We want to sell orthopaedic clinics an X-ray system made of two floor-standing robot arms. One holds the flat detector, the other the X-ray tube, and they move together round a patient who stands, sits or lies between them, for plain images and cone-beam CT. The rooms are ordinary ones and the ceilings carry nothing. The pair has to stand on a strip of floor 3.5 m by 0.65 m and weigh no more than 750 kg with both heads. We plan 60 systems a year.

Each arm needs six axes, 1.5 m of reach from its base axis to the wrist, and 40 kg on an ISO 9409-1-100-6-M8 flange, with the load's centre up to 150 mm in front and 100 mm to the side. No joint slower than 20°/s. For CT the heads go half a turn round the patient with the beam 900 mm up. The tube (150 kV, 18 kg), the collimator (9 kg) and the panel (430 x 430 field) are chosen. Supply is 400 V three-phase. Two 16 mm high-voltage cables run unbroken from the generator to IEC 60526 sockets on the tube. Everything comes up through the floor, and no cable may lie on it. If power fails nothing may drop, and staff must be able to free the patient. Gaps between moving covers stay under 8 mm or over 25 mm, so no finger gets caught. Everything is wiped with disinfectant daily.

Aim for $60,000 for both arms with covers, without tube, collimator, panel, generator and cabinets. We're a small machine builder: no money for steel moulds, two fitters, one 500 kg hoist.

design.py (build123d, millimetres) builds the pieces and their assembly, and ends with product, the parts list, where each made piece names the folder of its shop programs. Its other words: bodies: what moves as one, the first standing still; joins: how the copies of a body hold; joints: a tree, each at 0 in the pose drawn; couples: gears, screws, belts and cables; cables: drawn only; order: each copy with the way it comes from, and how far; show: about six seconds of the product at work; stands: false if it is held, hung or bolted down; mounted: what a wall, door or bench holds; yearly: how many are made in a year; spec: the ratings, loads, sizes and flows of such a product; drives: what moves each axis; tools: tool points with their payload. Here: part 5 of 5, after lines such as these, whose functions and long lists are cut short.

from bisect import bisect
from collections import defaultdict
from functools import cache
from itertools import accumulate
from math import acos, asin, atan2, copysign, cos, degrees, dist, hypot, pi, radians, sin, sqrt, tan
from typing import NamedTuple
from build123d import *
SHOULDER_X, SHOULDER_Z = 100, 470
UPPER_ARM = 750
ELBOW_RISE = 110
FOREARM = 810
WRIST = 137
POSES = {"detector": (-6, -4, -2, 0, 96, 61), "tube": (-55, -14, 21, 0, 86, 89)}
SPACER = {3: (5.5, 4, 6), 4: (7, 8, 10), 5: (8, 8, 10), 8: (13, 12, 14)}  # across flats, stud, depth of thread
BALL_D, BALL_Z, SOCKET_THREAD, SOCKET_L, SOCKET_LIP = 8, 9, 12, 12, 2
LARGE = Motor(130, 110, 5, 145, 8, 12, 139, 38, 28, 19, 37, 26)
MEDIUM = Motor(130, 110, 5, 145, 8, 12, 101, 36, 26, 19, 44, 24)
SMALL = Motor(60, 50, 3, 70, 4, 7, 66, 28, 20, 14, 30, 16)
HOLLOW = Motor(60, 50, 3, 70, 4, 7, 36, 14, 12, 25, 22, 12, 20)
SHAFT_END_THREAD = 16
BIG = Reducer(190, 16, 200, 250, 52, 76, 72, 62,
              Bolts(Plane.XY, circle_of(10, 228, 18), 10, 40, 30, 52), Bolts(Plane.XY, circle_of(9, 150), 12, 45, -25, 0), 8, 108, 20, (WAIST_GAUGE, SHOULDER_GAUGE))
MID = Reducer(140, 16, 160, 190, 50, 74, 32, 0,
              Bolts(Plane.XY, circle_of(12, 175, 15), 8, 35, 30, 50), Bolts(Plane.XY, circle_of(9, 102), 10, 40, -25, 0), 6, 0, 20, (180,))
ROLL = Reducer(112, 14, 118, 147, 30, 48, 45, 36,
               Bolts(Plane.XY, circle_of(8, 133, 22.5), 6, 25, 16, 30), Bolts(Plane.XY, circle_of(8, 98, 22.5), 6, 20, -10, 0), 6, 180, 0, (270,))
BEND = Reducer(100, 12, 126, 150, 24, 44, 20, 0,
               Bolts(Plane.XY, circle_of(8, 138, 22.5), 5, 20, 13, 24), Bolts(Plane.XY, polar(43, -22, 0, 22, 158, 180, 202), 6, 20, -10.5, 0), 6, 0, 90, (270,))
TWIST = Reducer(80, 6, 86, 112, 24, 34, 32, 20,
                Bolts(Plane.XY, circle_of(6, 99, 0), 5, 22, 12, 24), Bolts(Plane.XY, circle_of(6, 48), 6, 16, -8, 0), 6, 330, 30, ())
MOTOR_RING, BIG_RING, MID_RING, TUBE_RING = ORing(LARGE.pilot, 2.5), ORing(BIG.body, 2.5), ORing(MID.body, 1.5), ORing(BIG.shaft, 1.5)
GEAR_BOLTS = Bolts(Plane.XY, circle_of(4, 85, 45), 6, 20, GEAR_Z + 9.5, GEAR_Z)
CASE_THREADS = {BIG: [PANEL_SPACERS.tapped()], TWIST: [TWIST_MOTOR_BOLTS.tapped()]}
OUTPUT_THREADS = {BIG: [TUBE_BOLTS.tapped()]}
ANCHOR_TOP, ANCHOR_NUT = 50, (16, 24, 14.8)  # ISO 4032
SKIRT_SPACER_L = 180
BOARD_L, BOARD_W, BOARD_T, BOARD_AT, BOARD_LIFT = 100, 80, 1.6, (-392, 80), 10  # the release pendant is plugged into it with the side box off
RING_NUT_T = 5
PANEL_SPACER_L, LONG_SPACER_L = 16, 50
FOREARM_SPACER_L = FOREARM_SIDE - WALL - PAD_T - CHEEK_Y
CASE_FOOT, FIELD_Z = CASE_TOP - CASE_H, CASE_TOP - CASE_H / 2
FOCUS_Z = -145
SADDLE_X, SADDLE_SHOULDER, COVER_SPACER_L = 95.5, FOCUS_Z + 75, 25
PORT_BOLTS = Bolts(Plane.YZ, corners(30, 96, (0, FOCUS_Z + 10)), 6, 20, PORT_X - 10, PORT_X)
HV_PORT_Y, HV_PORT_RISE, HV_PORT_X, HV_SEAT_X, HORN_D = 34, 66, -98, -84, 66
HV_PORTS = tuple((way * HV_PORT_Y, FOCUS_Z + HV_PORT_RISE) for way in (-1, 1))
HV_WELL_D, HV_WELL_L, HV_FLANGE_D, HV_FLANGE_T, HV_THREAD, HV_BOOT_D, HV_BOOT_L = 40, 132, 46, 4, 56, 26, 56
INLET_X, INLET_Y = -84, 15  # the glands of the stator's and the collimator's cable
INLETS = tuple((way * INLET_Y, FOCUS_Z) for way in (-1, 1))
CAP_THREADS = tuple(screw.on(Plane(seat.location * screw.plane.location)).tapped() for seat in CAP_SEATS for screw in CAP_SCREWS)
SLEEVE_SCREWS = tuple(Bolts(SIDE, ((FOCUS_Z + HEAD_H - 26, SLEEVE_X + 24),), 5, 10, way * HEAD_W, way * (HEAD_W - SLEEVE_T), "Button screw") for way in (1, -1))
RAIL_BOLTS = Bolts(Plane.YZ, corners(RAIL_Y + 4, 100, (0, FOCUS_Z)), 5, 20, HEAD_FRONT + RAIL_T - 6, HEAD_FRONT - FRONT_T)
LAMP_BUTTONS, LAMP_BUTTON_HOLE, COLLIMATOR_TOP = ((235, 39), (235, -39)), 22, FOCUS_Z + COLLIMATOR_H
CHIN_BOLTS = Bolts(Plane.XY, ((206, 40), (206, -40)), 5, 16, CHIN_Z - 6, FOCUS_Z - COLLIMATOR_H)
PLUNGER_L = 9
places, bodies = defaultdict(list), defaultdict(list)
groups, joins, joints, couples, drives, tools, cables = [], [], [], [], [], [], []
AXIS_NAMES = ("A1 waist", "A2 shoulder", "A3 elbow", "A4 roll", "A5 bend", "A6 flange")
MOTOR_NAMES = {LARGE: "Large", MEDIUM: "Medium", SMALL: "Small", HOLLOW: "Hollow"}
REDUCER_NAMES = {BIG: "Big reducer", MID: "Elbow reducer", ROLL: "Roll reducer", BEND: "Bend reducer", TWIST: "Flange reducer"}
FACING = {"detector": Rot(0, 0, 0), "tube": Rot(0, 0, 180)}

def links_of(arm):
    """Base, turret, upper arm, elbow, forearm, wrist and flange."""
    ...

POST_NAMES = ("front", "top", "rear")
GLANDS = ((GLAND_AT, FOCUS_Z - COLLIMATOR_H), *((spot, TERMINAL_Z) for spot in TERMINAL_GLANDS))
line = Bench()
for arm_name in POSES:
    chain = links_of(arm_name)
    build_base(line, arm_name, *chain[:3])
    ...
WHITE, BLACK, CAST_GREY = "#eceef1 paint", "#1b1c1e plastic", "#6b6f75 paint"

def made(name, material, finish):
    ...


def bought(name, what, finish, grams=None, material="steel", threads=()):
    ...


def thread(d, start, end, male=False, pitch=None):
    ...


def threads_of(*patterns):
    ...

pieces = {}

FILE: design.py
for names, material, finish in (
        (("Floor plate",), "mild steel S235", "black paint"),
        (("Base", "Turret"), "ductile iron", CAST_GREY),
        (("Upper arm", "Elbow housing"), "aluminium A356", CAST_GREY),
        (("Wrist fork", "Wrist body", "Detector case"), "aluminium A356", WHITE),
        (("Forearm tube", "Motor pulley", "Roll pulley", "Bend pulley", "Cradle", "Saddle", "Strap", "End cap"), "aluminium 6061-T6", "aluminium"),
        (("Support arm", "Detector neck", "Button well"), "aluminium 6061-T6", WHITE),
        (("Rail",), "aluminium 6061-T6", "#8d9097 paint"),
        (("Rear panel", "Neck cover"), "aluminium 5052-H32", "#b7bac2 paint"),
        (("Roll sleeve", "Pivot liner"), "acetal (POM)", "white plastic"),
        (("Collimator cover left", "Collimator cover right", "Front plate"), "aluminium 5052-H32", "#d9dbe0 paint"),
        (("Pinion", "Centre gear"), "case-hardening steel 16MnCr5", "steel"),
        (("Cable tube", "Pivot", "Tool flange"), "steel C45", "nickel"),
        (("Connector bracket", "Motor angle", "Motor plate", "End washer", "HV shelf"), "mild steel S235", "zinc steel"),
        (("Skirt left", "Skirt right", "Hose gate", "Tail gate", "Cable gate", "Cable clamp", "Floor clamp", "Harness clamp", "Cable star", "Coil drum"), "ABS", BLACK),
        (("Shoulder slot insert", "Elbow slot insert"), "ABS", "#3c3d40 plastic"),
        (("Ring half",), "ABS", "#d2622a plastic"),
        (("Window",), "acrylic", "clear"),
        (("Side box", "Dome", "Shoulder panel front", "Shoulder panel rear", "Upper arm inner shell", "Upper arm outer shell", "Elbow inner shell", "Elbow outer shell",
          "Forearm shell left", "Forearm shell right", "Tube cover left", "Tube cover right", "Wrist cowl", "Raised box", "Upper arm post",
          "Tube arm outer shell", "Elbow hatch", "Hatch block", "Screw pad", "Seam strip", "Wrist guard", "Collimator chin", "HV rest", "HV clamp",
          *(f"{link} post {name}" for link in ("Dome", "Elbow") for name in POST_NAMES)), "ABS", "#eceef1 plastic"),
        (("Brake release board",), "FR4", "green plastic")):
    for name in names:
        pieces |= made(name, material, finish)

for size, rating, grams in ((LARGE, "130 frame 3 kW 14.3 Nm 400 V, short keyed shaft with oil seal, 16 Nm", (7700, 3200, 1600, 300)),
                            (MEDIUM, "130 frame 1.5 kW 7.2 Nm 400 V, short keyed shaft with oil seal, 13.7 Nm", (4000, 1600, 1200, 300)),
                            (SMALL, "60 frame 400 W 1.27 Nm 400 V, 1.27 Nm", (850, 330, 380, 90)),
                            (HOLLOW, "60 frame 200 W 0.8 Nm 400 V, hollow shaft, 1 Nm", (480, 190, 190, 60))):
    for part, finish, weight in zip(("stator", "rotor", "brake", "encoder"), ("black paint", "steel", "dark grey paint", "#b3261e plastic"), grams):
        end = [thread(6, (0, 0, -size.shaft_l), (0, 0, SHAFT_END_THREAD - size.shaft_l))] if (size, part) == (LARGE, "rotor") else ()
        pieces |= bought(f"{MOTOR_NAMES[size]} motor {part}", f"servo motor {rating} brake 24 V, safety-rated absolute encoder", finish, weight, threads=end)
for part in ("stator", "rotor", "brake", "encoder"):
    large = pieces[f"Large motor {part}"]
    pieces[f"Waist motor {part}"] = large | {"bought": large["bought"].replace("16 Nm", "5 Nm")}
for unit, rating, grams in ((BIG, "hollow cycloidal reducer 36.75:1 1635 Nm at 5 rpm, 2010 at 2.5, RV-120C class", (6200, 12300, 1000)),
                            (MID, "cycloidal reducer 171:1 1090 Nm at 5 rpm, RV-80N class", (3000, 6000, 350)),
                            (ROLL, "hollow strain wave reducer size 32 120:1 178 Nm", (1500, 2300, 350)),
                            (BEND, "flat strain wave reducer size 40 120:1 205 Nm with input shaft", (1400, 2500, 110)),
                            (TWIST, "hollow strain wave reducer size 25 160:1 87 Nm with motor flange and cable tube", (850, 750, 70))):
    tapped = (CASE_THREADS.get(unit, ()), (unit.output_bolts.tapped(), *OUTPUT_THREADS.get(unit, ())), (GEAR_BOLTS.tapped(),) if unit is BIG else ())
    for part, finish, weight, holes in zip(("case", "output", "input"), ("blackened steel", "steel", "steel"), grams, tapped):
        pieces |= bought(f"{REDUCER_NAMES[unit]} {part}", rating, finish, weight, threads=threads_of(*holes))
for name, size, length in (("Skirt spacer", 8, SKIRT_SPACER_L), ("Panel spacer", 5, PANEL_SPACER_L), ("Forearm spacer", 4, FOREARM_SPACER_L), ("Board spacer", 3, BOARD_LIFT),
                           ("Long spacer", 5, LONG_SPACER_L), ("Cover spacer", 4, COVER_SPACER_L)):
    _, stud, depth = SPACER[size]
    pieces |= bought(name, f"hexagon spacer M{size} x {length} male-female", "zinc steel",
                     threads=[thread(size, (0, 0, 0), (0, 0, -stud), True), thread(size, (0, 0, length), (0, 0, length - depth))])
pieces |= bought("Earth lug", "crimp ring terminal M6 for 4 mm2, protective earth", "nickel", 2, "copper")
pieces |= bought("Anchor rod", "bonded anchor rod M16 x 175, 8.8", "zinc steel", threads=[thread(16, (0, 0, 0), (0, 0, ANCHOR_TOP), True)])
pieces |= bought("Tube bush", "split push-in cable bush for a 52 bore", "black rubber", 5, "rubber EPDM")
pieces |= bought("Star band", "worm-drive hose clip DIN 3017 60-80 x 12, lined", "stainless steel", 35)
pieces |= bought("Lead clip", "cushioned P-clip DIN 3016 11 x 12", "zinc steel", 7)
pieces |= bought("Ball stud", "ball stud DIN 71803 C8 M5", "zinc steel", threads=[thread(5, (0, 0, 0), (0, 0, -8), True)])
pieces |= bought("Ball socket", "screw-in socket M12 for an 8 ball stud, 45 N to pull out", "black rubber", 1, "rubber PU",
                 [thread(SOCKET_THREAD, (0, 0, SOCKET_LIP), (0, 0, SOCKET_LIP + SOCKET_L), True)])
pieces |= bought("Brush strip", "strip brush with a pliant back, 42 high", "black plastic", 25, "PA6")
pieces |= bought("Tail brush", "strip brush with a pliant back, 56 high", "black plastic", 7, "PA6")
pieces |= bought("Cover washer", "nylon washer 5.3 x 28 x 2.5", "white plastic", 2, "PA6")
pieces |= bought("Ball plunger", "ball plunger M4 x 9, 8 to 14 N", "steel", threads=[thread(4, (0, 0, 0), (0, 0, PLUNGER_L), True)])
pieces |= bought("Lamp button", "screw-in actuator M16 for the contact of the collimator's field lamp", "#d9dbe0 plastic", 8, "PA6", [thread(16, (0, 0, 0), (0, 0, -8), True, 1)])
for ring in ("inner", "outer"):
    pieces |= bought(f"Bearing {ring} ring", "ball bearing 6806-2RS 30 x 42 x 7", "steel")
pieces |= bought("Lip seal", "radial shaft seal 58 x 72 x 8", "black rubber", 25, "rubber NBR")
pieces |= bought("Grommet", "split snap-in grommet for a 52 hole, ribbed for corrugated hose NW 29, 34.5 outside", "black rubber", 12, "rubber EPDM")
pieces |= bought("Roll belt", "toothed belt HTD 300-5M-9", "black rubber", 10, "rubber CR")
pieces |= bought("Bend belt", "toothed belt HTD 550-5M-9", "black rubber", 18, "rubber CR")
pieces |= bought("Connector", "modular connector size 24B 500 V 16 A, motor power, brake, encoder and head inserts", "dark grey paint", 350, "aluminium")
pieces |= bought("Junction box", "harness junction box 630 V with keyed sockets, 5 x M17 and 8 x M12", "dark grey plastic", 520, "PA6")
pieces |= bought("Encoder battery", "encoder back-up battery 3.6 V in its case, fused", "black plastic", 45, "ABS")
pieces |= bought("HV plug", "moulded plug of a high-voltage cable 75 kV, IEC 60526", "#e4e4e6 plastic", 260, "epoxy")
pieces |= bought("HV ring nut", "split ring nut M56 x 1.5 for an IEC 60526 receptacle", "nickel", 110, "aluminium", [thread(HV_THREAD, (0, 0, 0), (0, 0, 13), True, 1.5)])
pieces |= bought("Stop button", "stop button 16 mm, two normally closed contacts 24 V", "#3c3d40 plastic", 20, "PA6", [thread(16, (0, 0, 0), (0, 0, -13), True, 1)])
pieces |= bought("Stop button nut", "lock nut M16 x 1", "black plastic", 2, "PA6", [thread(16, (0, 0, 0), (0, 0, RING_NUT_T), False, 1)])
pieces |= bought("Detector module", "flat panel detector 430 x 430 CsI 24 V with grid", "dark grey paint", 7500, "aluminium")
pieces |= bought("Detector interface", "detector supply and Ethernet interface 24 V 40 W", "aluminium", 900, "aluminium")
pieces |= bought("Carbon face", "carbon laminate sheet 450 x 450 x 2", "#d9dbe0 paint", 620, "carbon laminate")
gland_threads = [thread(16, (*spot, z), (*spot, z + 10), pitch=1.5) for spot, z in GLANDS]
pieces |= bought("X-ray tube", "rotating-anode X-ray tube unit 150 kV 50 kW with thermal switch", "#c9c5b4 paint", 18000, "aluminium",
                 threads_of(*CAP_THREADS) + gland_threads[1:]
                 + [thread(16, (INLET_X, *spot), (INLET_X + 10, *spot), pitch=1.5) for spot in INLETS]
                 + [thread(HV_THREAD, (HV_PORT_X, *spot), (HV_SEAT_X, *spot), pitch=1.5) for spot in HV_PORTS])
pieces |= bought("Collimator", "motorised collimator 24 V with CAN bus, shutter encoders and field lamp, lead-lined", "#24262b paint", 9000, "steel",
                 threads_of(PORT_BOLTS.tapped(), RAIL_BOLTS.tapped(), CHIN_BOLTS.tapped(), *(screws.tapped() for screws in SLEEVE_SCREWS)) + gland_threads[:1]
                 + [thread(16, (*spot, COLLIMATOR_TOP), (*spot, COLLIMATOR_TOP - 10), pitch=1) for spot in LAMP_BUTTONS])
for name, size in (("Motor O-ring", MOTOR_RING), ("Big reducer O-ring", BIG_RING), ("Elbow reducer O-ring", MID_RING), ("Cable tube O-ring", TUBE_RING)):
    pieces[name] = {"bought": f"ORING {size.bore}x{size.cord}"}
for name in sorted(places.keys() - pieces.keys()):
    kind, _, size = name.rpartition(" ")
    standard = {"Screw": f"ISO4762 {size}", "Button screw": f"ISO7380 {size}", "Sunk screw": f"ISO10642 {size}", "Set screw": f"ISO4026 {size}", "Washer": f"ISO7089 {size}",
                "Dowel": f"ISO2338 {size}", "Grease": "ISO4026 M10x10", "Insert": "INSERT M5x8", "Cable": "GLAND M16", "Nut": f"ISO4032 {size}"}
    pieces[name] = {"bought": standard[kind], **({"finish": WHITE} if name == "Sunk screw M4x16" else {})}


ISOCENTRE_X = 0  # midway between the arms, where the beam can turn 204 degrees at a height of 900
HEADS = {"detector": Pos(-420, 0, -FIELD_Z), "tube": Pos(-640, 0, -FOCUS_Z)}  # each flange, seen from the isocentre


def aim(arm, beam):
    """The six angles that hold an arm's head on the beam."""
    wrist = links_of(arm)[0].frame.inverse() * beam * FACING[arm] * HEADS[arm] * Pos(0, 0, WRIST)
    x, y, z = wrist.position
    out, up, lower = hypot(x, y) - SHOULDER_X, z - SHOULDER_Z, hypot(FOREARM, ELBOW_RISE)
    between = lambda a, b, opposite: degrees(acos((a * a + b * b - opposite ** 2) / (2 * a * b)))
    a1 = degrees(atan2(y, x))
    a2 = degrees(atan2(out, up)) - between(UPPER_ARM, hypot(out, up), lower)
    a3 = degrees(atan2(FOREARM, -ELBOW_RISE)) - between(UPPER_ARM, lower, hypot(out, up))
    a4, a5, a6 = ((Rot(0, 0, a1) * Rot(0, a2 + a3, 0)).inverse() * wrist).orientation
    return a1, a2, a3, a4, a5 + 90, a6


def scan(seconds, orbit, height, tilt=0, **more):
    beam = Pos(ISOCENTRE_X, 0, height) * Rot(0, 0, orbit) * Rot(0, tilt, 0)
    angles = {f"{arm} {name}": round(angle - drawn_at, 1) for arm in POSES for name, angle, drawn_at in zip(AXIS_NAMES, aim(arm, beam), POSES[arm])}
    return {"move": angles, "seconds": seconds, **more}


product = {
    "name": "Twin-robot X-ray imaging system",
    "yearly": 60,
    "pieces": pieces,
    "bodies": dict(bodies),
    "joins": joins,
    # The ranges are the controller's, which also keeps the heads 25 or more off the arms and the floor, and the tube's cables from winding round the forearm.
    "joints": joints,
    "couples": couples,
    "drives": drives,
    "tools": tools,
    # Supply of each arm, from its own cabinet, which holds the drives and their fuses, through the connector in the side box:
    #   If the mains fail, a battery unit in the cabinet, 1.5 kW for 10 minutes, feeds the drive bus, the 24 V and the console.
    #   560 V drive bus, from 400 V three-phase: A2 8 A rated, 12 A at its torque limit, and A1 3 A at its limit, each by its own cable of 4 x 1.5 mm2;
    #     A3 4 A rated, 8 A peak, and A4 to A6 1 A rated, 3 A peak, as bare cores of one 16 mm cable (4 x 1 + 9 x 0.5 mm2, and four brake pairs of 0.25)
    #     to the elbow. There it parts into four tails, each with three phases, earth and a brake pair in its own 7-pole plug on the junction box,
    #     and from that box each motor has a sheathed lead.
    #   Protective earth: a wire to its own screw in the floor plate, and a core in each motor cable and in each head's cable, so that no bearing carries it.
    #   24 V 5 A for the six brakes, a pair in each power cable; the brake release board clamps each coil at 40 V, and its feed is dead while the arms work.
    #     To release a brake, a pendant on a 5 m lead, which is kept with the cabinet, is plugged into the board and worked from beside the head.
    #     Each contact of its three-position enabling switch pulls one of two force-guided relays in series, and only then do its six keys feed the brakes.
    #     The back contact of each relay lies in one channel of the stop chain: a pulled or welded relay stops both arms and bars their start.
    #     The cabinet reads back each brake line and tests the brakes daily; a drive that is cut shorts its windings, so that a released axis only creeps;
    #     those of A1, which carries no weight, are left open.
    #   5 V 1 A and the serial data of the six encoders, by the green cables (10 mm, six pairs, as far as the elbow); a fused 3.6 V battery keeps their count.
    #   The detector's 10 mm lead through the wrist: 24 V 3 A and earth on 3 x 1 mm2, four Ethernet pairs, and two pairs for the stop chain.
    #   All leads that pass A4 are robot cable for 360 degrees a metre each way; the others that twist are for 180.
    #   The tube's 10 mm stator cable: 230 V, 10 A at the start, on 3 x 1 mm2, earth on 2.5 mm2 (0.03 ohm).
    #   The collimator's 10 mm cable: 24 V 5 A on 2 x 1 mm2, a CAN pair for shutters, their positions and the lamp, and a pair for the tube's thermal switch.
    #   75 kV each side of earth, 500 mA, by two torsion-rated cables, which may flex at 4 diameters, and run unbroken from the generator to the tube;
    #     they are drawn in from above by their slim generator plugs, 24 across, before the harness.
    #   The stop button lies in the two-channel chain of both cabinets, with the palm buttons and the hold-to-run key of the console:
    #     it blocks exposure, the drives stop and hold until the brakes have closed, and then all twelve are cut.
    "cables": cables,
    "order": groups + line.steps,
    "show": [scan(1.2, 102, 900), *(scan(0.34, orbit, 900, steady=True) for orbit in range(85, -103, -17)), scan(1.4, -50, 620, 12)],
    "stands": False,
    # each plate is clamped to the floor by seven bonded anchors with nuts
    "mounted": ["Floor plate-1", "Floor plate-2", *(f"Anchor rod-{k + 1}" for k in range(len(places["Anchor rod"])))],
    "spec": {"grams": 675000, "volts": 400},
}
